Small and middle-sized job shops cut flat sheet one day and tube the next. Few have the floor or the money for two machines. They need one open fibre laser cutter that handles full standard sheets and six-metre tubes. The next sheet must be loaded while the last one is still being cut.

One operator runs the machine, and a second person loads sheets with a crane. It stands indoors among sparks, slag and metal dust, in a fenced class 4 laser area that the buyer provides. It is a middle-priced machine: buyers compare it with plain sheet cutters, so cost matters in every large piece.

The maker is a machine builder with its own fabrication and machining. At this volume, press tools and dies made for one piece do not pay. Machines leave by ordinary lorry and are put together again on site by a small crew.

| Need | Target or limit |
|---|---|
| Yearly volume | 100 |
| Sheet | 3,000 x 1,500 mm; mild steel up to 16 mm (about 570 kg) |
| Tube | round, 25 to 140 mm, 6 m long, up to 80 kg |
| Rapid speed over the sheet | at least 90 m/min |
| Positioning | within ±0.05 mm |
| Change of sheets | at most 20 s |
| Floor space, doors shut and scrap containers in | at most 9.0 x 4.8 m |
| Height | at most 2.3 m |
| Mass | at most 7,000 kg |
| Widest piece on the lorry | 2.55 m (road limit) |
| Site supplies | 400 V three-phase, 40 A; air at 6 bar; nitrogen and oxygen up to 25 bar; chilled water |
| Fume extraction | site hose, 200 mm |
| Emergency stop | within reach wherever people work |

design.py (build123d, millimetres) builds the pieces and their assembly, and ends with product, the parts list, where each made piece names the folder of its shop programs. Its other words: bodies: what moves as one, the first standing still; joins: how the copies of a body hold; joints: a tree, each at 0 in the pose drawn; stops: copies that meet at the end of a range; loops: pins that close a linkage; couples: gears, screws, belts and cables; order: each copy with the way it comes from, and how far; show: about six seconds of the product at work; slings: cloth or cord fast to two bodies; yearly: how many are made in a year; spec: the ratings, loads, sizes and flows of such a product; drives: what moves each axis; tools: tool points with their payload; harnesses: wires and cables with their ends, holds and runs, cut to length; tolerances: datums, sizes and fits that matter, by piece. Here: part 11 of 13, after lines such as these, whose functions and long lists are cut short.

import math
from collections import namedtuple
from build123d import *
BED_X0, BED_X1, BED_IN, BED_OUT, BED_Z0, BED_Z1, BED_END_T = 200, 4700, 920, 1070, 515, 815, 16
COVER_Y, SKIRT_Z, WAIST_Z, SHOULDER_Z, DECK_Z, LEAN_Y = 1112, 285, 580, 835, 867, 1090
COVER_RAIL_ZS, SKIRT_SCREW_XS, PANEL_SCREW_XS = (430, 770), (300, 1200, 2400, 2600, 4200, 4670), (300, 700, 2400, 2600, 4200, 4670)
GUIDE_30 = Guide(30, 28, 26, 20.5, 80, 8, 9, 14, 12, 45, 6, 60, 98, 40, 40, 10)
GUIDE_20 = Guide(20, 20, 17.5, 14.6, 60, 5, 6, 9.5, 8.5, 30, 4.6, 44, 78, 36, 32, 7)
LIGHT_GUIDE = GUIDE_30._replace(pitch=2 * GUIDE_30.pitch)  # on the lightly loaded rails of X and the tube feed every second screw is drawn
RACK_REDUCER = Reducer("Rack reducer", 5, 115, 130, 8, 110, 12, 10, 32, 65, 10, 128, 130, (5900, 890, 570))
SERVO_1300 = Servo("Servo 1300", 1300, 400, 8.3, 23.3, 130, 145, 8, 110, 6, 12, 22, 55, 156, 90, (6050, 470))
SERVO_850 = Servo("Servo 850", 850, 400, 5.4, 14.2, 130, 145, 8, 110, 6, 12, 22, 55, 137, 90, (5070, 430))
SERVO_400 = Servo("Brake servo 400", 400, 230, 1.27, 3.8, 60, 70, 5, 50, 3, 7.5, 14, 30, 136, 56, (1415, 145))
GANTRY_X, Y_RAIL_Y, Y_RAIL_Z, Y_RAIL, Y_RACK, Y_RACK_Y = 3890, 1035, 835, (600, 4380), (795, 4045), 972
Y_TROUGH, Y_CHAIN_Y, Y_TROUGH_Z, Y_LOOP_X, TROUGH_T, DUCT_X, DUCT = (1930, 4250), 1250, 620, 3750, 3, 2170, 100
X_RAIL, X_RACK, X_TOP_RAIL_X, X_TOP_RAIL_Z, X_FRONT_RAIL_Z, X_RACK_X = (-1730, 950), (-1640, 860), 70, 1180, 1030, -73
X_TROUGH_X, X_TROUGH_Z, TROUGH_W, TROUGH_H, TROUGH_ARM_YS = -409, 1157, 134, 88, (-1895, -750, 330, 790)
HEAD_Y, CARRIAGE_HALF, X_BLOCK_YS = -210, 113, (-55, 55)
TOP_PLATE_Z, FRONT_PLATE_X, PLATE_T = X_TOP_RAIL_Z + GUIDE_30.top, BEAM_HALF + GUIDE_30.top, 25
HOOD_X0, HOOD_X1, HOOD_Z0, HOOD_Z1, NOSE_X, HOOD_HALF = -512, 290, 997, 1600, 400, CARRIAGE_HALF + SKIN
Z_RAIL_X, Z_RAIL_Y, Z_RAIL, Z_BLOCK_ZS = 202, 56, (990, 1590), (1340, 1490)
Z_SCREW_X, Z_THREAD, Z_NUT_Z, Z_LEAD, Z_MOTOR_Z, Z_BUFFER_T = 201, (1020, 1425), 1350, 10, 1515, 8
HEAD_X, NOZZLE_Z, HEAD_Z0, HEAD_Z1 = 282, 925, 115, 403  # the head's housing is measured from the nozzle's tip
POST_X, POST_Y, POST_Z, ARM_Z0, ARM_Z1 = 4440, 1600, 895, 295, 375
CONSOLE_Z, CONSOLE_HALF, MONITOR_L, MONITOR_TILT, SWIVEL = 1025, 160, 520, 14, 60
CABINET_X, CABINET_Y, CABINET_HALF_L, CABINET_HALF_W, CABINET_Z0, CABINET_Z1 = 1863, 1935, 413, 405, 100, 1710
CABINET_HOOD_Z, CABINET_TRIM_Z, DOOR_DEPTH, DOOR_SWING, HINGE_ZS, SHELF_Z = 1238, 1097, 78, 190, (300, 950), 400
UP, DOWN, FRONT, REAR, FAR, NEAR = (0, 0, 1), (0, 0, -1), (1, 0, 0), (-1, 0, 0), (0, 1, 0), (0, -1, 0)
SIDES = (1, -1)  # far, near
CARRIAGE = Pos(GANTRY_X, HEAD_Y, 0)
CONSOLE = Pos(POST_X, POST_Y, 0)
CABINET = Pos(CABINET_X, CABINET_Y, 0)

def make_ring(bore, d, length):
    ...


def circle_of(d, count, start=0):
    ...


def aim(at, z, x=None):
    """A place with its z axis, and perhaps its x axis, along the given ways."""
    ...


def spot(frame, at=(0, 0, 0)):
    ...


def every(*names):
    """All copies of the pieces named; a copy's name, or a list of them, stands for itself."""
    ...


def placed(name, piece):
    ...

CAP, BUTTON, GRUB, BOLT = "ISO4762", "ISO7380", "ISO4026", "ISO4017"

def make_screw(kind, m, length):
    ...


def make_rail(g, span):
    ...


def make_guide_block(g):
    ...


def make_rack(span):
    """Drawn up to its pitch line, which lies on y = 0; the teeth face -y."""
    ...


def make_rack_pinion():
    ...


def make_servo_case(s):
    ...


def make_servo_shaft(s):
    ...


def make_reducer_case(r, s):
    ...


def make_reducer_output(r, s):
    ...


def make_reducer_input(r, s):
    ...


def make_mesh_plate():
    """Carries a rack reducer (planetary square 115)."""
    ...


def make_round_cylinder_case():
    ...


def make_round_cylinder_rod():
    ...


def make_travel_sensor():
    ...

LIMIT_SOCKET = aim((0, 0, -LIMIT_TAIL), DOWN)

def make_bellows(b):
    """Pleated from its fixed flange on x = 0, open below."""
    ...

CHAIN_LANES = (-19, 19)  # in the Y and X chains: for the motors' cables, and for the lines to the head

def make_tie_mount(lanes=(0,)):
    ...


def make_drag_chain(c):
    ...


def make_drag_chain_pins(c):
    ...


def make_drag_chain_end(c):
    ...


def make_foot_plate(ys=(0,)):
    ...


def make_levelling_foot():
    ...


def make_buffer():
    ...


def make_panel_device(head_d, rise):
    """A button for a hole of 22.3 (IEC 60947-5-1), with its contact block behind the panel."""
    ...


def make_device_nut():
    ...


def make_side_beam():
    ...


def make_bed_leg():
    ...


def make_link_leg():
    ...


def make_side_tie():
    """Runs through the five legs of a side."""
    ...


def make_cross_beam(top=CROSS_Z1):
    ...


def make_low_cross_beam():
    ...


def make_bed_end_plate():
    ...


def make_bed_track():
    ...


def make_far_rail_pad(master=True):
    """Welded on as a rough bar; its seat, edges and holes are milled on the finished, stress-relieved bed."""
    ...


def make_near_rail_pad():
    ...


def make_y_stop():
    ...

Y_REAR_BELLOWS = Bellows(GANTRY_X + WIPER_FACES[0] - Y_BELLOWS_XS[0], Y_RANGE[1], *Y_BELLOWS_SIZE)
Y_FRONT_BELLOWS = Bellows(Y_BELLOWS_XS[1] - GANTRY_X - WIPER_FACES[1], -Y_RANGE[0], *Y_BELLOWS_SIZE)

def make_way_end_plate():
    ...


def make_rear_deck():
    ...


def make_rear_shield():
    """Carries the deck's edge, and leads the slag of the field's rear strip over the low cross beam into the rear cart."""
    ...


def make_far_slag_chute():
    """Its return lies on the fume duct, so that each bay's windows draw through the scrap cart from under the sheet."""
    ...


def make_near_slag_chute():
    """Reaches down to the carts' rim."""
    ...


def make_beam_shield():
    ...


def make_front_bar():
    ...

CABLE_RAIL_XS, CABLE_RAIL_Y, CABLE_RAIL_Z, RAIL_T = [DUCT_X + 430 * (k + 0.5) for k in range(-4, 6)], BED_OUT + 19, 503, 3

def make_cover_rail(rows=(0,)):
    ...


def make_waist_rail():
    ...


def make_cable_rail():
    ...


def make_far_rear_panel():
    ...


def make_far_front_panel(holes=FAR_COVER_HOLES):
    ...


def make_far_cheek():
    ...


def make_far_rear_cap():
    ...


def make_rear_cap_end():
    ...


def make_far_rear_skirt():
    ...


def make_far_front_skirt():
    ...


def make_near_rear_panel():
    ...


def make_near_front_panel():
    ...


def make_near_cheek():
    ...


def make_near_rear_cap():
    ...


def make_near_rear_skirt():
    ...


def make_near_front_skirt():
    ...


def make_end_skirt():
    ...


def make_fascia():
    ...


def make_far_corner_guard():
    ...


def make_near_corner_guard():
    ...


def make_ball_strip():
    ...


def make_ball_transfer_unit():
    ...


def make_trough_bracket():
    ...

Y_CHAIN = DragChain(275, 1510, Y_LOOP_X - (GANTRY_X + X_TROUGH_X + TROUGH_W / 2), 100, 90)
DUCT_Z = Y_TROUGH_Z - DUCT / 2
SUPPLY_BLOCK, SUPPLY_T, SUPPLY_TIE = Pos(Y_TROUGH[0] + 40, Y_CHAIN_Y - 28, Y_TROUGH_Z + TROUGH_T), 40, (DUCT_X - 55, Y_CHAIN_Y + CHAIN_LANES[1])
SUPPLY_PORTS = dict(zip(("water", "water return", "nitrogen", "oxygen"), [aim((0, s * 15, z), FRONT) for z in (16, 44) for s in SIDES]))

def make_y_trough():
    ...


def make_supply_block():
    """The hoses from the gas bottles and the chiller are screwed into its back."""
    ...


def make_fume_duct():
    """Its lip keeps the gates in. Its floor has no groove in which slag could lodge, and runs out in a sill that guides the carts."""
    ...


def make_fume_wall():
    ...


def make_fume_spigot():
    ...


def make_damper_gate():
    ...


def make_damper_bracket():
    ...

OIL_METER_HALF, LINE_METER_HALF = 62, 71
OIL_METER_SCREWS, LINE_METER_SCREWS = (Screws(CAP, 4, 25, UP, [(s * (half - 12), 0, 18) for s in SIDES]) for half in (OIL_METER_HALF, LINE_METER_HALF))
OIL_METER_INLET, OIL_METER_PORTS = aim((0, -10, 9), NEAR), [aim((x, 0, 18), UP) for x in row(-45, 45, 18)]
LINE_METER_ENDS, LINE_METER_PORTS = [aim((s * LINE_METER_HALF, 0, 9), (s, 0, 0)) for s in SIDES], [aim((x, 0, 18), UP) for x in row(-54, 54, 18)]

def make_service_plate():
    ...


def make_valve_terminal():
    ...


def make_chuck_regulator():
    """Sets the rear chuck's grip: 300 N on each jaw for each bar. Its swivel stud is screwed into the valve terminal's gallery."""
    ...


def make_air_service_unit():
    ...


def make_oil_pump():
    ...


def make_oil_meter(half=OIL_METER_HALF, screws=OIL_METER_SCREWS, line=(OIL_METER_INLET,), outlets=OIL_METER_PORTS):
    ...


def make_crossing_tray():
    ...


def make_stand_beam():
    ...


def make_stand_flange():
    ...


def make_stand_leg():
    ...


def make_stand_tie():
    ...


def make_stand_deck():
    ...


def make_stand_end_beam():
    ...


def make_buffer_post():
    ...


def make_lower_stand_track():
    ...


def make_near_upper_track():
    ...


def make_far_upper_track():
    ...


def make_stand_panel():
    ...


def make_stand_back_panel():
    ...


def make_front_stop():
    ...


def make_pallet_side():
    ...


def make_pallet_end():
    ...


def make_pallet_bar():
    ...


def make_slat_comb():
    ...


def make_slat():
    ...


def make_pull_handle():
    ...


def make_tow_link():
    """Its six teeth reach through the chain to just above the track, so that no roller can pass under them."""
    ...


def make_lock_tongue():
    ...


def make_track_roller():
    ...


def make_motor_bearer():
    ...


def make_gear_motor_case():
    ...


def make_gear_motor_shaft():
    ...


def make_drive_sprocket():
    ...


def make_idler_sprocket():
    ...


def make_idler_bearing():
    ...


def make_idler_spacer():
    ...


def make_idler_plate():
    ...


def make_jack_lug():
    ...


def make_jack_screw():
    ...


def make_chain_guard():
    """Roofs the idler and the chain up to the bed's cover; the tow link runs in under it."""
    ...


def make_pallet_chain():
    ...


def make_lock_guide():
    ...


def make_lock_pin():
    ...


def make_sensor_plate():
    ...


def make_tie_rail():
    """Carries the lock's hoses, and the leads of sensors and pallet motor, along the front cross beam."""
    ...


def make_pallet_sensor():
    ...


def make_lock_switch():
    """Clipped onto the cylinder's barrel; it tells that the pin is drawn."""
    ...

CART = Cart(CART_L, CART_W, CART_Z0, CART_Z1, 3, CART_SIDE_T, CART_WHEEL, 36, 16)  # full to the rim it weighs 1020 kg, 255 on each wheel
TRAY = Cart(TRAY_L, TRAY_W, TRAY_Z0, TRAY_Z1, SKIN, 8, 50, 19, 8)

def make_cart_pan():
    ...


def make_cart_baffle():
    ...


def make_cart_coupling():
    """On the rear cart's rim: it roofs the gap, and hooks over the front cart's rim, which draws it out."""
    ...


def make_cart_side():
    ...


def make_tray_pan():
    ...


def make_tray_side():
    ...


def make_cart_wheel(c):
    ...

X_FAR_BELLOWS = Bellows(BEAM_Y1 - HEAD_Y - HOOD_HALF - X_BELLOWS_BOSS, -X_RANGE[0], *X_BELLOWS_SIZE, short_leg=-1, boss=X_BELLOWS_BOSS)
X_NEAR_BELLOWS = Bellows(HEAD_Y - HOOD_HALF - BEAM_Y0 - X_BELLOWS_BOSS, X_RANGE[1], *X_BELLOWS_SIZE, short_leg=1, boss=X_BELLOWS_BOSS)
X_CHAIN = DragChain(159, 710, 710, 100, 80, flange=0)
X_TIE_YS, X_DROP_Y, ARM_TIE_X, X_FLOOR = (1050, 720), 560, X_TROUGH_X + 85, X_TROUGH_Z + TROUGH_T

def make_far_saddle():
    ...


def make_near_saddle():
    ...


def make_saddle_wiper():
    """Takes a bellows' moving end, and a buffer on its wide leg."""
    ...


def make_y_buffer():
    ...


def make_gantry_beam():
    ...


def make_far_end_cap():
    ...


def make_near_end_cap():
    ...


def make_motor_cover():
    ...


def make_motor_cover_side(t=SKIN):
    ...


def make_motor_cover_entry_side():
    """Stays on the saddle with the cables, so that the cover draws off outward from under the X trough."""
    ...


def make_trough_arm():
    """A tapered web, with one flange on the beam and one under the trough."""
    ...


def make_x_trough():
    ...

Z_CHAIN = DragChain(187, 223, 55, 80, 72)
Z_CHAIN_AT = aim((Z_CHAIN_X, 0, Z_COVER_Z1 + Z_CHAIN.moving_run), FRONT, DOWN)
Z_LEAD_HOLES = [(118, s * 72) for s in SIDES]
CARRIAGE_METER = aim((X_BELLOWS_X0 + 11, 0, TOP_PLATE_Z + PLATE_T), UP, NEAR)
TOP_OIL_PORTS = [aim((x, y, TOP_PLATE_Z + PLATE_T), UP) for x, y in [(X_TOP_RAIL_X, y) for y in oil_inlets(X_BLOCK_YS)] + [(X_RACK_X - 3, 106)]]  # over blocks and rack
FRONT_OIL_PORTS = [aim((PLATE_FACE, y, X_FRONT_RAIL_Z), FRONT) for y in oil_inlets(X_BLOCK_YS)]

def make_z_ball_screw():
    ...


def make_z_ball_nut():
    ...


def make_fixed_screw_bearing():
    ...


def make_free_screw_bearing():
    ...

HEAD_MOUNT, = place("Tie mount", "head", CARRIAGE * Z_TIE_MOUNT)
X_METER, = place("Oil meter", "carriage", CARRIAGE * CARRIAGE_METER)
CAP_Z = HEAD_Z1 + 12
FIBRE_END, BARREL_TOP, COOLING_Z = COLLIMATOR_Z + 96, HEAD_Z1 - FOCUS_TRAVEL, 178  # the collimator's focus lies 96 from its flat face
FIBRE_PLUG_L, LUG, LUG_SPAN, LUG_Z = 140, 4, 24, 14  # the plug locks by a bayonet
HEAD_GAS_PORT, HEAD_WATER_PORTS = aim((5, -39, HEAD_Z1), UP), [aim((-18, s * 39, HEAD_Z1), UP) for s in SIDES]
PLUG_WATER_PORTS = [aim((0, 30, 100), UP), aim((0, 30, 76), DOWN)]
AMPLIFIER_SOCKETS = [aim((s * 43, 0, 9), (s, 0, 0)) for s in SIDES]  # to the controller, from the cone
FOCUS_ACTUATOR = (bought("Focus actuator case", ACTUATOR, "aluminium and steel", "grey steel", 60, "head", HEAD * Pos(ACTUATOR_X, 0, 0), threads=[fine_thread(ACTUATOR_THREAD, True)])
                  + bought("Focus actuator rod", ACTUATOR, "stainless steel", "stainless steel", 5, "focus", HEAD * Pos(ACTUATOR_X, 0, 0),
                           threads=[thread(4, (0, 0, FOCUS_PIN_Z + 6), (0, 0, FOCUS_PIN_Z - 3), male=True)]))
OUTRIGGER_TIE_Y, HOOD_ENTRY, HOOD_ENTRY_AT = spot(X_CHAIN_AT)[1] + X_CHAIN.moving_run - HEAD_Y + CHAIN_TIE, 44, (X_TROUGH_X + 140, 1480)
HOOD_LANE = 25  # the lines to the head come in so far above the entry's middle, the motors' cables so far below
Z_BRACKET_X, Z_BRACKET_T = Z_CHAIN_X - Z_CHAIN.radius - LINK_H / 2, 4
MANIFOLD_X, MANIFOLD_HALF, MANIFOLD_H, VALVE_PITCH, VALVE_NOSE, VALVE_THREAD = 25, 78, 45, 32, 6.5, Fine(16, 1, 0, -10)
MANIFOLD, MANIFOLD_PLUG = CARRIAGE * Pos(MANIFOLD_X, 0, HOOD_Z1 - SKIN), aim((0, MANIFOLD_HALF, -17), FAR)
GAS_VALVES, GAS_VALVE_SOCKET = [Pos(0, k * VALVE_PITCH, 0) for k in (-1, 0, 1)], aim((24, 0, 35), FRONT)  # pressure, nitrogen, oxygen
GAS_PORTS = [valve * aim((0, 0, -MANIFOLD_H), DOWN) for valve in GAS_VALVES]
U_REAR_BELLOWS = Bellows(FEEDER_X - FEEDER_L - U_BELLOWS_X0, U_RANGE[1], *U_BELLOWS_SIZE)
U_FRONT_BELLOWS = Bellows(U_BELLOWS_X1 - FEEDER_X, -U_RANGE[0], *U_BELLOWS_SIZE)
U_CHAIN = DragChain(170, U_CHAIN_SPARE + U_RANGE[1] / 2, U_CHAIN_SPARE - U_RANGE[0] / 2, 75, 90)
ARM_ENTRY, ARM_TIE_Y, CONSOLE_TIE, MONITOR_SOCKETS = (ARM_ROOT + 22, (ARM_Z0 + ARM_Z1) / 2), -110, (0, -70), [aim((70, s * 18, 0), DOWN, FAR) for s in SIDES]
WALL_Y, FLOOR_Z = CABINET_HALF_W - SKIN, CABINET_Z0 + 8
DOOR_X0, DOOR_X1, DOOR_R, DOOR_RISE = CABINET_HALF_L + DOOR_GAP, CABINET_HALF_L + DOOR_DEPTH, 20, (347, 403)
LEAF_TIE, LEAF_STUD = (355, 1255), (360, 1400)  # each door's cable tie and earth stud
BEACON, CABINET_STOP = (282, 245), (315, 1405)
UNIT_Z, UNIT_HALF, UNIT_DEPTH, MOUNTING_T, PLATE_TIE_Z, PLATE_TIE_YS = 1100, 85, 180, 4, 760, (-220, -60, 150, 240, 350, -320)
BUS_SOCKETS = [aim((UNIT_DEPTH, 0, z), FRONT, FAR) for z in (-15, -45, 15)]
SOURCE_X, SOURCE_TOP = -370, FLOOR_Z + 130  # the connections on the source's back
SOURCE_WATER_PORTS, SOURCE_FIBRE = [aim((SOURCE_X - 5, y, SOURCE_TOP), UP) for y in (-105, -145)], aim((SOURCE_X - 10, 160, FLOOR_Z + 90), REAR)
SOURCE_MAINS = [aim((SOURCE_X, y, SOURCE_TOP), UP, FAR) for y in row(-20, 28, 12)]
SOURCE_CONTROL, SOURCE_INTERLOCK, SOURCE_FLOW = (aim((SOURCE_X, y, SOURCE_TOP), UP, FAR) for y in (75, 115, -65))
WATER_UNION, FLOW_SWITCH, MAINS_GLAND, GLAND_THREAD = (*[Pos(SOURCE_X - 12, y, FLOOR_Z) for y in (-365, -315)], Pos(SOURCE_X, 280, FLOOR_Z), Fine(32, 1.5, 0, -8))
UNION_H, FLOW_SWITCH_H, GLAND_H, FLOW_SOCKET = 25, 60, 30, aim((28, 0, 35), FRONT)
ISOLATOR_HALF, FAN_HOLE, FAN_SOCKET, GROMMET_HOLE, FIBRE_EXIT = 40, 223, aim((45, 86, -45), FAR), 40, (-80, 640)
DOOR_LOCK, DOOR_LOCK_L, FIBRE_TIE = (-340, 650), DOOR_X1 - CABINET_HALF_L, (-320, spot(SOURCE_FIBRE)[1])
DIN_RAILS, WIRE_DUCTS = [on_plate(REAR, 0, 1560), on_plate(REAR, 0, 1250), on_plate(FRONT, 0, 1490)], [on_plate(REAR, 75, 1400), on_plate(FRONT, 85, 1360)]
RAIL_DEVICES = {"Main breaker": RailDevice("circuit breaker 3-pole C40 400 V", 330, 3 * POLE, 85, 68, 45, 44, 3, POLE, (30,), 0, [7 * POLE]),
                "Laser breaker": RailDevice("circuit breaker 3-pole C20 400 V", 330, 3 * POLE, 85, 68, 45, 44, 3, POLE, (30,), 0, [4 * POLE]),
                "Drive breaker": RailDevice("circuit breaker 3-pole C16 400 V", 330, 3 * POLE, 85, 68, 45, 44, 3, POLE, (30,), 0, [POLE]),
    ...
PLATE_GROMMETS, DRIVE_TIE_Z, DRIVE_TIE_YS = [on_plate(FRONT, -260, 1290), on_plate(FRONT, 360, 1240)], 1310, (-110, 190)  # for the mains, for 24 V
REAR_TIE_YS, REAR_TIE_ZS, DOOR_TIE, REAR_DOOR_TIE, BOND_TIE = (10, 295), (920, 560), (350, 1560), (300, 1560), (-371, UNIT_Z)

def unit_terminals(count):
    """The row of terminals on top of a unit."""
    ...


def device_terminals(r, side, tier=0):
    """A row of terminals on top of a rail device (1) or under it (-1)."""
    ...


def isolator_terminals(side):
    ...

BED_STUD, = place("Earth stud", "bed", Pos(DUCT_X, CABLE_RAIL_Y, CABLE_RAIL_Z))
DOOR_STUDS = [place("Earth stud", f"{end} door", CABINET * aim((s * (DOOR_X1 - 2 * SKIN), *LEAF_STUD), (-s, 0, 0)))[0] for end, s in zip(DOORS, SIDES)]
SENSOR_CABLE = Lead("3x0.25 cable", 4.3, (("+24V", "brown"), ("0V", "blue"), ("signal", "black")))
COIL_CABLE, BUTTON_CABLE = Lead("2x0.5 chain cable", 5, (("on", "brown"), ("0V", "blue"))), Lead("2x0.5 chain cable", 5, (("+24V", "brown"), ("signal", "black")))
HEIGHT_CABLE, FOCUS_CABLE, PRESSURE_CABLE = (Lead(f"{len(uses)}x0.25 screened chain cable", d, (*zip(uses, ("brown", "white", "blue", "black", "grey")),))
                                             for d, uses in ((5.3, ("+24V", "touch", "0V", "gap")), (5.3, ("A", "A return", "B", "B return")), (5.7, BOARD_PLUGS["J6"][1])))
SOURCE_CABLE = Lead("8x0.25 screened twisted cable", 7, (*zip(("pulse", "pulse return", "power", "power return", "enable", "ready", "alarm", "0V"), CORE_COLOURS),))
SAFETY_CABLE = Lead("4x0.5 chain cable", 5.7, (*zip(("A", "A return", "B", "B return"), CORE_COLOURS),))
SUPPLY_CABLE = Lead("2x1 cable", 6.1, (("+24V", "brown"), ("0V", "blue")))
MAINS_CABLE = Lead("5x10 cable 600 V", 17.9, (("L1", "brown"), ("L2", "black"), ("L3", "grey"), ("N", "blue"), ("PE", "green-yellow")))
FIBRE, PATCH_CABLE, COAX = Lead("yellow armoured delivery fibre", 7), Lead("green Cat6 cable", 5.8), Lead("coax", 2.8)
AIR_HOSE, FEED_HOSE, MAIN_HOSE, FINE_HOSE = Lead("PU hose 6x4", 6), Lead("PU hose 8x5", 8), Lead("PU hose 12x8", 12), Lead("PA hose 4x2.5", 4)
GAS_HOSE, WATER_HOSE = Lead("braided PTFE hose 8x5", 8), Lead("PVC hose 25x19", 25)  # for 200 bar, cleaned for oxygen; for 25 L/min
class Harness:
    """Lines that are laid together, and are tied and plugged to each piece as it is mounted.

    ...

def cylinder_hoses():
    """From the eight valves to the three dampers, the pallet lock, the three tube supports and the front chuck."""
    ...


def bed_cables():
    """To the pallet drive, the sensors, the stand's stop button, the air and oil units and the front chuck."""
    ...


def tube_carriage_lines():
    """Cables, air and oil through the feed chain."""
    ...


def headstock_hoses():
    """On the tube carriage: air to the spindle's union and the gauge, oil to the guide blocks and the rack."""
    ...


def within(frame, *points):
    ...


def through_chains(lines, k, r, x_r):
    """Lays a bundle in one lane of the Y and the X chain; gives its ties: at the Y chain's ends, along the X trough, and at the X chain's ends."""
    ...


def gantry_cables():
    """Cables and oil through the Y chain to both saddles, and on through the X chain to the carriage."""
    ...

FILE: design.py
def head_lines():
    """The fibre, cooling water, cutting gas, and the cables for height and focus, through all three chains."""
    lines, r, y, x = Harness("Head lines", "Controller-1"), 10.5, Y_CHAIN_Y + CHAIN_LANES[1], GANTRY_X + X_TROUGH_X - CHAIN_LANES[1]
    (foot, head), trough, (x_foot, x_head) = through_chains(lines, 1, r, r)
    gather = lines.hold("supply", (*SUPPLY_TIE, Y_TROUGH_Z + TROUGH_T + r + 1), FRONT, "Y trough-1")
    lines.run(*lines.leave_cabinet(3, 4.5), (DUCT_X - 18, y + 35, Y_TROUGH_Z - 10), (DUCT_X + 5, y + 10, Y_TROUGH_Z + 5), foot)
    lines.run(gather, 0, foot)
    lines.run(head, (x + 10, y - 18, X_FLOOR + 35), (x - 20, y - 80, X_FLOOR + 28), (x - 10, y - 150, X_FLOOR + 16), *trough, x_foot, cover="ties")

    u, y, z = HOOD_ENTRY_AT[0], HEAD_Y + OUTRIGGER_TIE_Y, HOOD_ENTRY_AT[1] + HOOD_LANE
    hood = lines.hold("hood", spot(CARRIAGE, (u, HOOD_HALF - 10, z)), NEAR)
    z_foot, z_head = lines.tie_before("chain foot z", Z_CHAIN, CARRIAGE * Z_CHAIN_AT, 9, "Z chain bracket-1"), lines.tie_on("slide", HEAD_MOUNT, 9.5, UP)
    lines.run(x_head, (x + 20, y + 85, z), (x + 80, y + 110, z), (GANTRY_X + u - 20, y + 85, z), (GANTRY_X + u, y, z), hood, cover="spiral")
    lines.run(hood, *within(CARRIAGE, (u + 25, 35, z - 3), (u + 90, 5, z), (u + 145, 0, z + 25)), z_foot, cover="ties")
    lines.chain("Cable drag chain Z-1", Z_CHAIN, z_foot, z_head)

    def drop_to(end):
        lines.run(z_head, (*lines.ends[end]["at"][:2], NOZZLE_Z + FIBRE_END + 150), 2, end)

    start, end = lines.link("fibre", FIBRE, 0, lines.end("source", "Laser source-1", SOURCE_FIBRE, "lead"), lines.end("collimator", "Fibre plug-1", Pos(0, 0, FIBRE_PLUG_L), "mould"))
    (exit_x, exit_z), (tie_x, tie_y) = FIBRE_EXIT, FIBRE_TIE
    shelf = lines.hold("shelf", spot(CABINET, (*FIBRE_TIE, SHELF_Z + FIBRE.d / 2)), FRONT, "Cabinet shelf-1")
    lines.run(start, *within(CABINET, (-440, tie_y, 222), (-468, tie_y, 300), (-435, tie_y, 378), (SOURCE_X, tie_y, SHELF_Z + 3)), shelf,
              *within(CABINET, (tie_x + 130, tie_y - 40, SHELF_Z + 30), (exit_x - 20, -40, 530), (exit_x, -260, exit_z - 10), (exit_x, -WALL_Y, exit_z),
                      (exit_x + 35, -560, exit_z), (exit_x + 160, -645, exit_z)), gather)
    lines.run(z_head, end)
    loads = [("Fibre plug-1", PLUG_WATER_PORTS[0]), ("Head housing-1", HEAD_WATER_PORTS[1])] + [("Gas manifold-1", port) for port in GAS_PORTS[1:]]
    for (name, inlet), line, (copy, port) in zip(SUPPLY_PORTS.items(), (AIR_HOSE, AIR_HOSE, GAS_HOSE, GAS_HOSE), loads):
        start, end = lines.hose(name, line, ("Supply block-1", inlet), (copy, port))
        lines.run(start, 6, gather)
        if line is GAS_HOSE:
            x, y, _ = spot(CARRIAGE.inverse() * MANIFOLD * port)
            lines.run(hood, *within(CARRIAGE, (u + 35, 55 + y / 3, z + 5), (x - 110, 45 + y / 2, z + 5), (x - 40, y + 12, z), (x - 5, y, z + 25)), end)
        else:
            drop_to(end)
    start, end = lines.hose("plug water", AIR_HOSE, ("Fibre plug-1", PLUG_WATER_PORTS[1]), ("Head housing-1", HEAD_WATER_PORTS[0]))
    lines.run(start, 1, end)
    start, end = lines.hose("cutting gas", GAS_HOSE, ("Gas manifold-1", GAS_PORTS[0]), ("Head housing-1", HEAD_GAS_PORT))
    lines.run(start, *within(CARRIAGE, (MANIFOLD_X - 15, -VALVE_PITCH, z + 15), (Z_BRACKET_X + 45, -15, z + 15)), z_foot)
    drop_to(end)
    drop_to(lines.signal("height", HEIGHT_CABLE, 0.1, "Height amplifier-1", AMPLIFIER_SOCKETS[0], "M8 4"))
    drop_to(lines.signal("focus", FOCUS_CABLE, 0.5, FOCUS_ACTUATOR[0], Pos(0, 0, CAP_Z + 48), "M8 4"))
    lines.run(*lines.link("gap", COAX, 0, lines.end("cone", "Sensor socket-1", Pos(0, 0, 16), "SMA", UP), lines.end("amplifier", "Height amplifier-1", AMPLIFIER_SOCKETS[1], "SMA")))


def carriage_lines():
    """Under the hood: from the board to the limit sensors and the gas valves, and oil to the guide blocks and the rack."""
    lines, top = Harness("Carriage lines", "@x drive"), TOP_PLATE_Z + PLATE_T

    def plug_in(ref, line, amps, end, *points):
        lines.link(end, line, amps, lines.board_plug(ref), end)
        lines.run(ref, *within(CARRIAGE, *points), end)

    for k, (s, x_ref, z_ref, (x, y)) in enumerate(zip(SIDES, ("J2", "J8"), ("J3", "J7"), Z_LEAD_HOLES)):
        plug_in(x_ref, SENSOR_CABLE, 0.1, lines.end(f"x limit {k + 1}", f"Limit sensor-{k + 1}", LIMIT_SOCKET, "M8 3"), (85, s * 50, top + 70), (50, s * 78, top + 80))
        plug_in(z_ref, SENSOR_CABLE, 0.1, lines.end(f"z limit {k + 1}", f"Limit sensor-{k + 3}", LIMIT_SOCKET, "M8 3", UP), (x - 8, s * 48, top + 58), (x, y, top + 25), (x, y, TOP_PLATE_Z))
    for ref, name, line, valve in zip(("J6", "J5", "J4"), ("pressure", "nitrogen", "oxygen"), (PRESSURE_CABLE, COIL_CABLE, COIL_CABLE), every("Pressure valve", "Gas valve")):
        plug_in(ref, line, 0.35, lines.end(name, valve, GAS_VALVE_SOCKET, f"M8 {max(4, len(line.cores))}", DOWN))

    targets = [("Carriage top plate-1", port) for port in TOP_OIL_PORTS] + [("Carriage front plate-1", port) for port in FRONT_OIL_PORTS]
    for k, (outlet, (plate, port)) in enumerate(zip(OIL_METER_PORTS, sorted(targets, key=lambda target: -spot(target[1])[1]))):
        start, end = lines.hose(f"oil {k + 1}", FINE_HOSE, (X_METER, outlet), (plate, port))
        (u, v, _), (x, y, z) = spot(CARRIAGE_METER * outlet), spot(port)
        s, rise = math.copysign(1, y), top + 68 - abs(v) / 2
        way = ([(-70, s * 100, rise - 10), (x - 10, s * 104, top + 20), (x + 20, s * 104, top - 30), (x + 35, s * 102, z + 25)] if z < top
               else [(-70, s * 76, rise - 5), (x - 30, s * 74, top + 40)] if x > 0 else [(x - 8, y - 15, rise)])
        lines.run(start, *within(CARRIAGE, (u, v + s * 20, rise), *way), end)


def rail_terminals(copy, side, tier=0):
    return device_terminals(RAIL_DEVICES[copy.rpartition("-")[0]], side, tier)

def mains_wiring():
    """From the isolator by the breakers and contactors to the source, the drives and the power supply."""
    lines, phases = Harness("Mains wiring", "Controller-1"), ("L1", "L2", "L3")

    def on_rail(name, copy, side, pins, first=0):
        return lines.terminals(name, copy, rail_terminals(copy, side)[first:first + len(pins)], pins)

    start, end = lines.link("mains", MAINS_CABLE, 25, lines.end("mains", "Mains gland-1", Pos(0, 0, -35), "open"), lines.terminals("isolator in", "Isolator-1", isolator_terminals(-1)))
    del lines.ends[start]["on"]
    gland = lines.hold("gland", spot(CABINET * MAINS_GLAND, (0, 0, GLAND_H / 2)), UP, by="Mains gland-1")
    lines.run(start, 0, gland, *within(CABINET, (SOURCE_X, 285, SHELF_Z + 20), (-150, 350, 830)), end)

    isolator = lines.terminals("isolator out", "Isolator-1", isolator_terminals(1), (*phases, "N", "PE"))
    main, laser, drives = (on_rail(f"{name.lower()} breaker", f"{name} breaker-1", -1, phases) for name in ("Main", "Laser", "Drive"))
    light, control = on_rail("230 V breaker", "Single breaker-1", -1, ["L1"]), on_rail("control breaker", "Single breaker-2", -1, ["L2"])
    (laser_in, laser_out), (drives_in, drives_out), (light_in, light_out) = (
        [on_rail(f"{name} contactor {way}", copy, side, pins, first) for way, side in zip(("in", "out"), SIDES)]
        for name, copy, pins, first in (("laser", "Contactor-1", phases, 0), ("drive", "Contactor-2", phases, 0), ("230 V", "Contactor-2", ["L1"], 3)))
    neutral, control_return, earth, door_earth, bond, light_return, laser_earth, bed_earth, drives_earth = (on_rail(name, "Mains terminals-1", *row) for name, *row in (
        ("neutral", 1, ["N"], 0), ("control return", 1, ["N", "PE"], 2), ("earth", 1, ["PE"], 5), ("door earth", 1, ["PE"], 6), ("bond", 1, ["PE"], 7),
        ("230 V return", -1, ["N", "PE"], 2), ("laser earth", -1, ["PE"], 5), ("bed earth", -1, ["PE"], 6), ("drive earth", -1, ["PE"], 7)))
    stud, bed_stud, door_stud = lines.earth("earth stud", "Earth stud-1", FAR), lines.earth("bed stud", BED_STUD, FAR), lines.earth("door stud", DOOR_STUDS[1], DOWN)
    source = lines.terminals("source", "Laser source-1", SOURCE_MAINS, (*phases, "PE"))
    units = [lines.terminals(copy.lower(), copy, unit_terminals(4), (*phases, "PE")) for copy in every("Servo drive 400", "Inverter")]
    light_drive, supply = lines.terminals("servo drive 230", "Servo drive 230-1", unit_terminals(8)[:3], ("L1", "N", "PE")), on_rail("power supply", "Power supply-1", -1, ("L2", "N", "PE"))
    for circuit, mm2, amps, *ways in (("main", 10, 25, (main, isolator, neutral), (isolator, earth), (bond, stud)), ("bed", 6, 0, (bed_earth, bed_stud)),
                                      ("laser", 4, 14, (laser, laser_in)), ("laser on", 4, 14, (laser_out, source, laser_earth)),
                                      ("drives", 2.5, 9, (drives, drives_in)), ("drives on", 2.5, 9, (drives_out, *units), (drives_earth, units[0])),
                                      ("230 V", 2.5, 10, (light, light_in)), ("230 V on", 2.5, 10, (light_out, light_drive, light_return)),
                                      ("control", 1.5, 2.3, (control, supply, control_return)), ("door", 2.5, 0, (door_earth, door_stud))):
        for way in ways:
            lines.wire(circuit, mm2, amps, *way)

    near, far = lines.duct("Wire duct-1", main, laser, drives, light, control, laser_in, drives_in, light_in, neutral, control_return, earth, door_earth, bond)
    (_, y, z), duct_z = spot(PLATE_GROMMETS[0]), spot(WIRE_DUCTS[0])[2]
    under, behind, ahead = (lines.hold(name, spot(CABINET, at), along) for name, at, along in (
        ("under the rail", (-45, -165, 1165), NEAR), ("behind the grommet", (-25, y, z), FRONT), ("before the grommet", (20, y, z), FRONT)))
    lines.run(isolator, *within(CABINET, (-115, 365, 1290), (-60, 355, duct_z - 15), (-33, 300, duct_z)), far, cover="ties")
    lines.run(near, spot(CABINET, (-30, -165, duct_z + 5)), stud)
    lines.run(near, *within(CABINET, (-38, -165, duct_z - 5), (-60, y + 15, z + 30)), behind)
    for end in (drives_out, light_out, light_return, bed_earth, drives_earth):
        lines.run(end, (CABINET_X - 40, lines.ends[end]["at"][1] - 18, 1170), under)
    lines.run(under, *within(CABINET, (-65, y + 30, 1195), (-65, y, z - 25)), behind, 0, ahead, cover="ties")
    down = [lines.plate_tie(f"rear {tie_z}", REAR, REAR_TIE_YS[0], tie_z, 5, DOWN) for tie_z in REAR_TIE_ZS]
    for end in (laser_out, laser_earth):
        lines.run(end, 8, down[0])
    lines.run(*down, *within(CABINET, (-60, 10, SHELF_Z + 50), (SOURCE_X + 40, 5, SHELF_Z + 20), (SOURCE_X - 5, 5, SHELF_Z - 30)), source, cover="grey sleeve")
    across = [lines.plate_tie(f"front {tie_y}", FRONT, tie_y, DRIVE_TIE_Z, r, FAR) for tie_y, r in zip(DRIVE_TIE_YS, (6, 4.5))]
    lines.run(ahead, *within(CABINET, (45, y + 35, z + 5), (15, y + 100, DRIVE_TIE_Z)), *across, cover="ties")
    for hold, end in ((ahead, units[0]), (ahead, units[1]), (ahead, supply), (across[0], light_drive), (across[1], units[2])):
        lines.run(hold, 24, end)
    beside = lines.plate_tie("beside the drives", FRONT, *BOND_TIE, 2.5, DOWN)
    lines.run(ahead, *within(CABINET, (45, y - 35, z), (15, BOND_TIE[0] + 5, z - 70)), beside, *lines.leave_cabinet(5, 2.5),
              (DUCT_X, Y_CHAIN_Y + 90, DUCT_Z + 20), (DUCT_X + 4, Y_CHAIN_Y - 60, DUCT_Z - 5), (DUCT_X, COVER_Y + 25, CABLE_RAIL_Z + 12), bed_stud)
    door, y = lines.plate_tie("door", REAR, *REAR_DOOR_TIE, 2, UP), REAR_DOOR_TIE[0]
    leaf = lines.hold("leaf", spot(CABINET, (2.5 - DOOR_X0, *LEAF_TIE)), UP, "Rear door-1", after="@rear door")
    lines.run(far, *within(CABINET, (-35, y - 25, duct_z + 10), (-35, y + 25, duct_z + 20), (-20, y + 15, duct_z + 80)), door,
              *within(CABINET, (-50, y + 5, 1615), (-150, y + 15, 1500), (-270, y + 30, 1190), (-345, y + 40, 1125), (-405, y + 55, 1180)), leaf, 8, door_stud)


def control_wiring():
    """The 24 V side. Any stop button opens the safety relay, which drops both contactors and the source's interlock."""
    lines, poles, inputs, fused = Harness("Control wiring", "Controller-1"), ("+24V", "0V"), unit_terminals(16), rail_terminals("Control terminals-1", -1)
    outputs, channels, contacts = (rail_terminals("Safety relay-1", -1, tier) for tier in range(3))
    supply, bus = (lines.terminals(copy.lower(), copy, rail_terminals(copy, 1)[first:][:2], poles) for copy, first in (("Power supply-1", 6), ("Control terminals-1", 0)))
    lines.wire("bus", 2.5, 12, supply, bus)
    lines.run(supply, spot(CABINET, (28, -85, 1590)), bus)

    fuses = lines.terminals("fuses", "Control terminals-1", fused[4:], ("brake", "brake 0V", "control", "control 0V", *poles, "spare", "coil 0V"))
    brake = lines.terminals("brake supply", "Servo drive 230-1", unit_terminals(8)[6:], ("brake", "brake 0V"))
    controller = lines.terminals("controller", "Controller-1", inputs[:6], ("1", "2", "control", "control 0V", "safe", "reset"))
    relay = lines.terminals("relay", "Safety relay-1", outputs, (*poles, "safe", "reset", "laser", "drives", "check", "checked"))
    coils = [lines.terminals(f"{load} coil", copy, rail_terminals(copy, 1, 1), (load, "coil 0V", "mirror", pin))
             for copy, load, pin in zip(every("Contactor"), ("laser", "drives"), ("check", "checked"))]
    for amps, *way in ((0.5, brake, fuses, relay), (4, fuses, controller), (0.3, controller, relay, *coils, relay), (0.6, fuses, coils[0])):
        lines.wire("24 V", 0.75, amps, *way)

    def lead(name, line, amps, copy, its_ports, *load):
        return lines.link(name, line, amps, lines.terminals(f"{name} feed", copy, its_ports), lines.end(name, *load))

    button = aim((0, 0, -45), DOWN)
    feeds, (fan, computer, console_stop, door_stop, interlock, source) = zip(
        lead("fan", SUPPLY_CABLE, 0.9, "Control terminals-1", fused[:2], "Filter fan-1", FAN_SOCKET, "pluggable 5.08 2"),
        lead("computer", SUPPLY_CABLE, 2.5, "Control terminals-1", fused[2:4], "Monitor case-1", MONITOR_SOCKETS[0], "pluggable 5.08 2"),
        lead("console stop", SAFETY_CABLE, 0.1, "Safety relay-1", channels[:4], "Stop button-3", button, "screw"),
        lead("door stop", SAFETY_CABLE, 0.1, "Safety relay-1", channels[4:], "Stop button-4", button, "screw"),
        lead("interlock", SAFETY_CABLE, 0.1, "Safety relay-1", contacts[4:], "Laser source-1", SOURCE_INTERLOCK, "pluggable 3.81 4"),
        lead("source", SOURCE_CABLE, 0.1, "Controller-1", inputs[8:], "Laser source-1", SOURCE_CONTROL, "D-sub 15"))
    _, beacon = lines.link("beacon", COIL_CABLE, 0.1, controller, lines.end("beacon", "Beacon stem-1", aim((0, 0, -14), DOWN), "M12 4"))
    _, far = lines.duct("Wire duct-2", fuses, brake, controller, relay, *feeds)

    (_, y, z), duct_z = spot(PLATE_GROMMETS[1]), spot(WIRE_DUCTS[1])[2]
    corner, behind, contactors, over = (lines.hold(name, spot(CABINET, at), along) for name, at, along in (
        ("corner", (30, 320, duct_z), FAR), ("behind the grommet", (-25, y, z), FRONT), ("contactors", (-75, 130, duct_z - 25), NEAR), ("over the source", (SOURCE_X - 8, 88, SHELF_Z - 25), DOWN)))
    door, down = lines.plate_tie("door", FRONT, *DOOR_TIE, 4.5, UP), [lines.plate_tie(f"rear {tie_z}", REAR, REAR_TIE_YS[1], tie_z, 5.5, DOWN) for tie_z in REAR_TIE_ZS]
    lines.run(far, corner, **{"in": "Wire duct-2"})
    lines.run(corner, *within(CABINET, (40, y + 10, duct_z - 20), (55, y + 15, z + 50), (30, y + 3, z + 5)), behind, spot(CABINET, (-75, y - 35, z + 15)), contactors, cover="ties")
    lines.run(behind, *within(CABINET, (-60, y - 5, z - 35), (-35, 305, 1100)), *down, *within(CABINET, (-70, 270, SHELF_Z + 45), (SOURCE_X + 35, 105, SHELF_Z + 25)), over, cover="ties")
    for hold, ends in ((contactors, coils), (over, (source, interlock))):
        for end in ends:
            lines.run(hold, 8 if end in coils else 2, end)
    lines.run(corner, spot(CABINET, (25, y, duct_z + 35)), door, *within(CABINET, (60, 335, 1640), (200, 280, 1600), (270, 250, 1590)), beacon)
    leaf = lines.hold("leaf", spot(CABINET, (DOOR_X0 - 5.5, *LEAF_TIE)), UP, "Front door-1", after="@front door")
    lines.run(door, *within(CABINET, (50, y, 1615), (150, y, 1500), (270, y - 10, 1190), (345, y - 15, 1125), (405, y - 5, 1180)), leaf, cover="spiral")
    lines.run(leaf, *within(CABINET, (395, CABINET_STOP[0] + 15, CABINET_STOP[1] - 70), (405, CABINET_STOP[0], CABINET_STOP[1] - 12)), door_stop)

    bond, stud = lines.terminals("door earth", "Mains terminals-1", rail_terminals("Mains terminals-1", 1)[4:5], ["PE"]), lines.earth("door stud", DOOR_STUDS[0], DOWN)
    lines.wire("door", 2.5, 0, bond, stud)
    lines.run(bond, *within(CABINET, (-50, -85, duct_z - 35), (-95, -20, duct_z - 15), (-90, 70, duct_z - 15)), contactors)
    lines.run(leaf, 8, stud)

    r, arm_z = 6.2, ARM_ENTRY[1]
    rail = [lines.hold(f"side {x:g}", (x, CABLE_RAIL_Y, CABLE_RAIL_Z + r), FRONT, "Cable rail-1") for x in CABLE_RAIL_XS[4:-1]]
    arm = lines.hold("arm", spot(CONSOLE, (0, ARM_TIE_Y, ARM_Z0 + 4 + r)), FAR, "Console arm-1")
    console = lines.hold("console", spot(CONSOLE, (*CONSOLE_TIE, CONSOLE_Z + r)), NEAR, "Keyboard tray-1")
    lines.run(corner, *within(CABINET, (60, y, duct_z - 10), (80, y + 10, z - 20)), *lines.leave_cabinet(4, r), (DUCT_X + 32, Y_CHAIN_Y + 60, DUCT_Z + 8),
              (DUCT_X + 36, Y_CHAIN_Y - 60, DUCT_Z - 3), (DUCT_X + 75, COVER_Y, CABLE_RAIL_Z + 22), *rail, (POST_X - 200, BED_OUT - 8, CABLE_RAIL_Z + 3),
              (POST_X - 130, BED_OUT - 18, COVER_RAIL_ZS[0]), (POST_X - 90, BED_OUT + 8, arm_z + 15), (POST_X - 28, POST_Y + ARM_ENTRY[0], arm_z), (POST_X + 5, BED_OUT + 77, arm_z - 5), 1, arm,
              *within(CONSOLE, (0, -25, arm_z - 20), (0, 0, ARM_Z1), (0, 12, CONSOLE_Z - 40), (0, -22, CONSOLE_Z + 12)), console, cover="ties")
    lines.run("plate", *within(CABINET, (40, 375, 690), (110, 370, 680)), fan)
    start, end = lines.link("network", PATCH_CABLE, 0, lines.end("network", "Controller-1", BUS_SOCKETS[2], "RJ45"), lines.end("screen", "Monitor case-1", MONITOR_SOCKETS[1], "RJ45"))
    lines.run(start, *within(CABINET, (300, 190, UNIT_Z + 10), (260, 340, 1000), (40, 345, 860)), "plate")
    for end, x in ((computer, -22), (end, -22), (console_stop, 20)):
        _, y, z = spot(CONSOLE.inverse(), lines.ends[end]["at"])
        lines.run(console, *within(CONSOLE, (0, CONSOLE_TIE[1] - 38, CONSOLE_Z + 35), (x / 2, CONSOLE_TIE[1] - 15, CONSOLE_Z + 70), (x, y - 20, z - 15)), end)

    bus = ["Inverter-1", "Controller-1", "Servo drive 230-1", *every("Servo drive 400")[::-1]]
    for k, neighbours in enumerate(zip(bus, bus[1:])):
        start, end = lines.link("bus", PATCH_CABLE, 0, *[lines.end(f"bus {k + 1} {copy.lower()}", copy, BUS_SOCKETS[k % 2], "RJ45") for copy in neighbours])
        lines.run(start, 40, end)


def source_cooling():
    """Water from the floor to the source and back through the flow switch, which the source watches."""
    lines = Harness("Source cooling", "Controller-1")
    for name, copy, high, port in zip(("water", "water return"), every("Water union", "Flow switch"), (UNION_H, FLOW_SWITCH_H), SOURCE_WATER_PORTS):
        start, end = lines.hose(name, WATER_HOSE, (copy, Pos(0, 0, high)), ("Laser source-1", port))
        (x, near, _), (_, far, z) = (lines.ends[side]["at"] for side in (start, end))
        lines.run(start, *[(x, (near + far) / 2 - u, z + 70 + v) for u, v in circle_of(far - near, 8)[:5]], end)
    start, end = lines.link("flow", BUTTON_CABLE, 0.1, lines.end("flow input", "Laser source-1", SOURCE_FLOW, "pluggable 3.81 2"), lines.end("flow switch", "Flow switch-1", FLOW_SOCKET, "M12 4", UP))
    lines.run(start, *within(CABINET, (SOURCE_X + 15, -70, 305), (SOURCE_X + 45, -160, 320), (SOURCE_X + 45, -290, 280)), end)


for lay in (cylinder_hoses, bed_cables, tube_carriage_lines, headstock_hoses, gantry_cables, head_lines, carriage_lines, mains_wiring, control_wiring, source_cooling):
    lay()


if __name__ == "__main__":
    assembly = Compound(children=[
        *placed("Pleated bellows Y rear", make_bellows(Y_REAR_BELLOWS)),  # Pleated bellows Y rear
        *placed("Pleated bellows Y front", make_bellows(Y_FRONT_BELLOWS)),  # Pleated bellows Y front
        *placed("Pleated bellows X far", make_bellows(X_FAR_BELLOWS)),  # Pleated bellows X far
        *placed("Pleated bellows X near", make_bellows(X_NEAR_BELLOWS)),  # Pleated bellows X near
        *placed("Pleated bellows feed rear", make_bellows(U_REAR_BELLOWS)),  # Pleated bellows feed rear
        *placed("Pleated bellows feed front", make_bellows(U_FRONT_BELLOWS)),  # Pleated bellows feed front
        *placed("Cable drag chain Y", make_drag_chain(Y_CHAIN)),  # Cable drag chain Y
        *placed("Cable drag chain Y end", make_drag_chain_end(Y_CHAIN)),  # Cable drag chain Y end
        *placed("Cable drag chain X", make_drag_chain(X_CHAIN)),  # Cable drag chain X
        *placed("Cable drag chain X end", make_drag_chain_end(X_CHAIN)),  # Cable drag chain X end
        *placed("Cable drag chain X pins", make_drag_chain_pins(X_CHAIN)),  # Cable drag chain X pins
        *placed("Cable drag chain Z", make_drag_chain(Z_CHAIN)),  # Cable drag chain Z
        *placed("Cable drag chain Z end", make_drag_chain_end(Z_CHAIN)),  # Cable drag chain Z end
        *placed("Cable drag chain Z pins", make_drag_chain_pins(Z_CHAIN)),  # Cable drag chain Z pins
        *placed("Cable drag chain feed", make_drag_chain(U_CHAIN)),  # Cable drag chain feed
        *placed("Cable drag chain feed end", make_drag_chain_end(U_CHAIN)),  # Cable drag chain feed end
        *placed("Cable drag chain feed pins", make_drag_chain_pins(U_CHAIN)),  # Cable drag chain feed pins
        *placed("Mesh plate", make_mesh_plate()),  # Mesh plate
        *placed("Foot plate", make_foot_plate()),  # Foot plate
        *placed("Levelling foot", make_levelling_foot()),  # Levelling foot
        *placed("Buffer", make_buffer()),  # Buffer
        *placed("Black buffer", make_buffer()),  # Black buffer
        *placed("Stop button", make_panel_device(40, 32)),  # Stop button
        *placed("Device nut", make_device_nut()),  # Device nut
        *placed("Side beam", make_side_beam()),  # Side beam
        *placed("Bed leg", make_bed_leg()),  # Bed leg
        *placed("Link leg", make_link_leg()),  # Link leg
        *placed("Side tie", make_side_tie()),  # Side tie
        *placed("Cross beam", make_cross_beam()),  # Cross beam
        *placed("Low cross beam", make_low_cross_beam()),  # Low cross beam
        *placed("Bed end plate", make_bed_end_plate()),  # Bed end plate
        *placed("Bed track", make_bed_track()),  # Bed track
        *placed("Far rail pad", make_far_rail_pad()),  # Far rail pad
        *placed("Near rail pad", make_near_rail_pad()),  # Near rail pad
        *placed("Way end plate", make_way_end_plate()),  # Way end plate
        *placed("Y stop", make_y_stop()),  # Y stop
        *placed("Rear deck", make_rear_deck()),  # Rear deck
        *placed("Rear shield", make_rear_shield()),  # Rear shield
        *placed("Far slag chute", make_far_slag_chute()),  # Far slag chute
        *placed("Near slag chute", make_near_slag_chute()),  # Near slag chute
        *placed("Beam shield", make_beam_shield()),  # Beam shield
        *placed("Front bar", make_front_bar()),  # Front bar
        *placed("Cover rail", make_cover_rail()),  # Cover rail
        *placed("Waist rail", make_waist_rail()),  # Waist rail
        *placed("Cable rail", make_cable_rail()),  # Cable rail
        *placed("Far rear panel", make_far_rear_panel()),  # Far rear panel
        *placed("Near rear panel", make_near_rear_panel()),  # Near rear panel
        *placed("Far front panel", make_far_front_panel()),  # Far front panel
        *placed("Near front panel", make_near_front_panel()),  # Near front panel
        *placed("Far rear skirt", make_far_rear_skirt()),  # Far rear skirt
        *placed("Near rear skirt", make_near_rear_skirt()),  # Near rear skirt
        *placed("Far front skirt", make_far_front_skirt()),  # Far front skirt
        *placed("Near front skirt", make_near_front_skirt()),  # Near front skirt
        *placed("Far cheek", make_far_cheek()),  # Far cheek
        *placed("Near cheek", make_near_cheek()),  # Near cheek
        *placed("Far rear cap", make_far_rear_cap()),  # Far rear cap
        *placed("Near rear cap", make_near_rear_cap()),  # Near rear cap
        *placed("Far corner guard", make_far_corner_guard()),  # Far corner guard
        *placed("Near corner guard", make_near_corner_guard()),  # Near corner guard
        *placed("Rear cap end", make_rear_cap_end()),  # Rear cap end
        *placed("End skirt", make_end_skirt()),  # End skirt
        *placed("Fascia", make_fascia()),  # Fascia
        *placed("Ball strip", make_ball_strip()),  # Ball strip
        *placed("Ball transfer unit", make_ball_transfer_unit()),  # Ball transfer unit
        *placed("Trough bracket", make_trough_bracket()),  # Trough bracket
        *placed("Y trough", make_y_trough()),  # Y trough
        *placed("Supply block", make_supply_block()),  # Supply block
        *placed("Fume duct", make_fume_duct()),  # Fume duct
        *placed("Fume wall", make_fume_wall()),  # Fume wall
        *placed("Fume spigot", make_fume_spigot()),  # Fume spigot
        *placed("Damper bracket", make_damper_bracket()),  # Damper bracket
        *placed("Damper gate", make_damper_gate()),  # Damper gate
        *placed("Round cylinder case", make_round_cylinder_case()),  # Round cylinder case
        *placed("Round cylinder rod", make_round_cylinder_rod()),  # Round cylinder rod
        *placed("Service plate", make_service_plate()),  # Service plate
        *placed("Crossing tray", make_crossing_tray()),  # Crossing tray
        *placed("Valve terminal", make_valve_terminal()),  # Valve terminal
        *placed("Chuck regulator", make_chuck_regulator()),  # Chuck regulator
        *placed("Air service unit", make_air_service_unit()),  # Air service unit
        *placed("Oil pump", make_oil_pump()),  # Oil pump
        *placed("Travel sensor", make_travel_sensor()),  # Travel sensor
        *placed("Cap screw M4x25", make_screw(CAP, 4, 25)),  # Cap screw M4x25
        *placed("Button screw M5x12", make_screw(BUTTON, 5, 12)),  # Button screw M5x12
        *placed("Button screw M6x12", make_screw(BUTTON, 6, 12)),  # Button screw M6x12
        *placed("Stand beam", make_stand_beam()),  # Stand beam
        *placed("Stand flange", make_stand_flange()),  # Stand flange
        *placed("Stand leg", make_stand_leg()),  # Stand leg
        *placed("Stand tie", make_stand_tie()),  # Stand tie
        *placed("Stand deck", make_stand_deck()),  # Stand deck
        *placed("Stand end beam", make_stand_end_beam()),  # Stand end beam
        *placed("Buffer post", make_buffer_post()),  # Buffer post
        *placed("Lower stand track", make_lower_stand_track()),  # Lower stand track
        *placed("Far upper track", make_far_upper_track()),  # Far upper track
        *placed("Near upper track", make_near_upper_track()),  # Near upper track
        *placed("Stand panel", make_stand_panel()),  # Stand panel
        *placed("Stand back panel", make_stand_back_panel()),  # Stand back panel
        *placed("Front stop", make_front_stop()),  # Front stop
        *placed("Cap screw M12x25", make_screw(CAP, 12, 25)),  # Cap screw M12x25
        *placed("Pallet side", make_pallet_side()),  # Pallet side
        *placed("Pallet end", make_pallet_end()),  # Pallet end
        *placed("Pallet bar", make_pallet_bar()),  # Pallet bar
        *placed("Slat comb", make_slat_comb()),  # Slat comb
        *placed("Slat", make_slat()),  # Slat
        *placed("Pull handle", make_pull_handle()),  # Pull handle
        *placed("Tow link", make_tow_link()),  # Tow link
        *placed("Lock tongue", make_lock_tongue()),  # Lock tongue
        *placed("Lock guide", make_lock_guide()),  # Lock guide
        *placed("Lock pin", make_lock_pin()),  # Lock pin
        *placed("Sensor plate", make_sensor_plate()),  # Sensor plate
        *placed("Tie rail", make_tie_rail()),  # Tie rail
        *placed("Pallet sensor", make_pallet_sensor()),  # Pallet sensor
        *placed("Lock switch", make_lock_switch()),  # Lock switch
        *placed("Track roller", make_track_roller()),  # Track roller
        *placed("Motor bearer", make_motor_bearer()),  # Motor bearer
        *placed("Gear motor case", make_gear_motor_case()),  # Gear motor case
        *placed("Gear motor shaft", make_gear_motor_shaft()),  # Gear motor shaft
        *placed("Drive sprocket", make_drive_sprocket()),  # Drive sprocket
        *placed("Idler sprocket", make_idler_sprocket()),  # Idler sprocket
        *placed("Idler bearing", make_idler_bearing()),  # Idler bearing
        *placed("Idler spacer", make_idler_spacer()),  # Idler spacer
        *placed("Idler plate", make_idler_plate()),  # Idler plate
        *placed("Jack lug", make_jack_lug()),  # Jack lug
        *placed("Jack screw", make_jack_screw()),  # Jack screw
        *placed("Chain guard", make_chain_guard()),  # Chain guard
        *placed("Pallet chain", make_pallet_chain()),  # Pallet chain
        *placed("Hexagon bolt M16x130", make_screw(BOLT, 16, 130)),  # Hexagon bolt M16x130
        *placed("Set screw M6x10", make_screw(GRUB, 6, 10)),  # Set screw M6x10
        *placed("Cap screw M8x30", make_screw(CAP, 8, 30)),  # Cap screw M8x30
        *placed("Cap screw M8x35", make_screw(CAP, 8, 35)),  # Cap screw M8x35
        *placed("Cart pan", make_cart_pan()),  # Cart pan
        *placed("Cart side", make_cart_side()),  # Cart side
        *placed("Cart baffle", make_cart_baffle()),  # Cart baffle
        *placed("Cart coupling", make_cart_coupling()),  # Cart coupling
        *placed("Tray pan", make_tray_pan()),  # Tray pan
        *placed("Tray side", make_tray_side()),  # Tray side
        *placed("Cart wheel", make_cart_wheel(CART)),  # Cart wheel
        *placed("Tray wheel", make_cart_wheel(TRAY)),  # Tray wheel
        *placed("Y rail", make_rail(GUIDE_30, Y_RAIL)),  # Y rail
        *placed("Y block", make_guide_block(GUIDE_30)),  # Y block
        *placed("Far saddle", make_far_saddle()),  # Far saddle
        *placed("Near saddle", make_near_saddle()),  # Near saddle
        *placed("Saddle wiper", make_saddle_wiper()),  # Saddle wiper
        *placed("Y buffer", make_y_buffer()),  # Y buffer
        *placed("Gantry beam", make_gantry_beam()),  # Gantry beam
        *placed("Far end cap", make_far_end_cap()),  # Far end cap
        *placed("Near end cap", make_near_end_cap()),  # Near end cap
        *placed("Motor cover", make_motor_cover()),  # Motor cover
        *placed("Motor cover side", make_motor_cover_side()),  # Motor cover side
        *placed("Motor cover entry side", make_motor_cover_entry_side()),  # Motor cover entry side
        *placed("Trough arm", make_trough_arm()),  # Trough arm
        *placed("X trough", make_x_trough()),  # X trough
        *placed("Double tie mount", make_tie_mount(CHAIN_LANES)),  # Double tie mount
        *placed("Line oil meter", make_oil_meter(LINE_METER_HALF, LINE_METER_SCREWS, LINE_METER_ENDS, LINE_METER_PORTS)),  # Line oil meter
        *placed("Y rack", make_rack(Y_RACK)),  # Y rack
        *placed("Y pinion", make_rack_pinion()),  # Y pinion
        *placed("Rack reducer case", make_reducer_case(RACK_REDUCER, SERVO_850)),  # Rack reducer case
        *placed("Rack reducer output", make_reducer_output(RACK_REDUCER, SERVO_850)),  # Rack reducer output
        *placed("Rack reducer input", make_reducer_input(RACK_REDUCER, SERVO_850)),  # Rack reducer input
        *placed("Servo 1300 case", make_servo_case(SERVO_1300)),  # Servo 1300 case
        *placed("Servo 1300 shaft", make_servo_shaft(SERVO_1300)),  # Servo 1300 shaft
        *placed("Cap screw M8x20", make_screw(CAP, 8, 20)),  # Cap screw M8x20
        *placed("Cap screw M8x25", make_screw(CAP, 8, 25)),  # Cap screw M8x25
        *placed("Cap screw M5x12", make_screw(CAP, 5, 12)),  # Cap screw M5x12
        *placed("Cap screw M6x30", make_screw(CAP, 6, 30)),  # Cap screw M6x30
        *placed("Cap screw M12x45", make_screw(CAP, 12, 45)),  # Cap screw M12x45
        *placed("Button screw M5x10", make_screw(BUTTON, 5, 10)),  # Button screw M5x10
        *placed("X rail", make_rail(LIGHT_GUIDE, X_RAIL)),  # X rail
        *placed("X block", make_guide_block(GUIDE_30)),  # X block
        *placed("Z rail", make_rail(GUIDE_20, Z_RAIL)),  # Z rail
        *placed("Z block", make_guide_block(GUIDE_20)),  # Z block
        *placed("X rack", make_rack(X_RACK)),  # X rack
        *placed("X pinion", make_rack_pinion()),  # X pinion
        *placed("Servo 850 case", make_servo_case(SERVO_850)),  # Servo 850 case
        *placed("Servo 850 shaft", make_servo_shaft(SERVO_850)),  # Servo 850 shaft
        *placed("Brake servo 400 case", make_servo_case(SERVO_400)),  # Brake servo 400 case
        *placed("Brake servo 400 shaft", make_servo_shaft(SERVO_400)),  # Brake servo 400 shaft
        *placed("Z ball screw", make_z_ball_screw()),  # Z ball screw
        *placed("Z ball nut", make_z_ball_nut()),  # Z ball nut
        *placed("Fixed screw bearing", make_fixed_screw_bearing()),  # Fixed screw bearing
        *placed("Free screw bearing", make_free_screw_bearing()),  # Free screw bearing
        *placed("Screw lock nut", make_ring(12, 22, 8)),  # Screw lock nut
        *placed("Z buffer", make_ring(17, 28, Z_BUFFER_T)),  # Z buffer
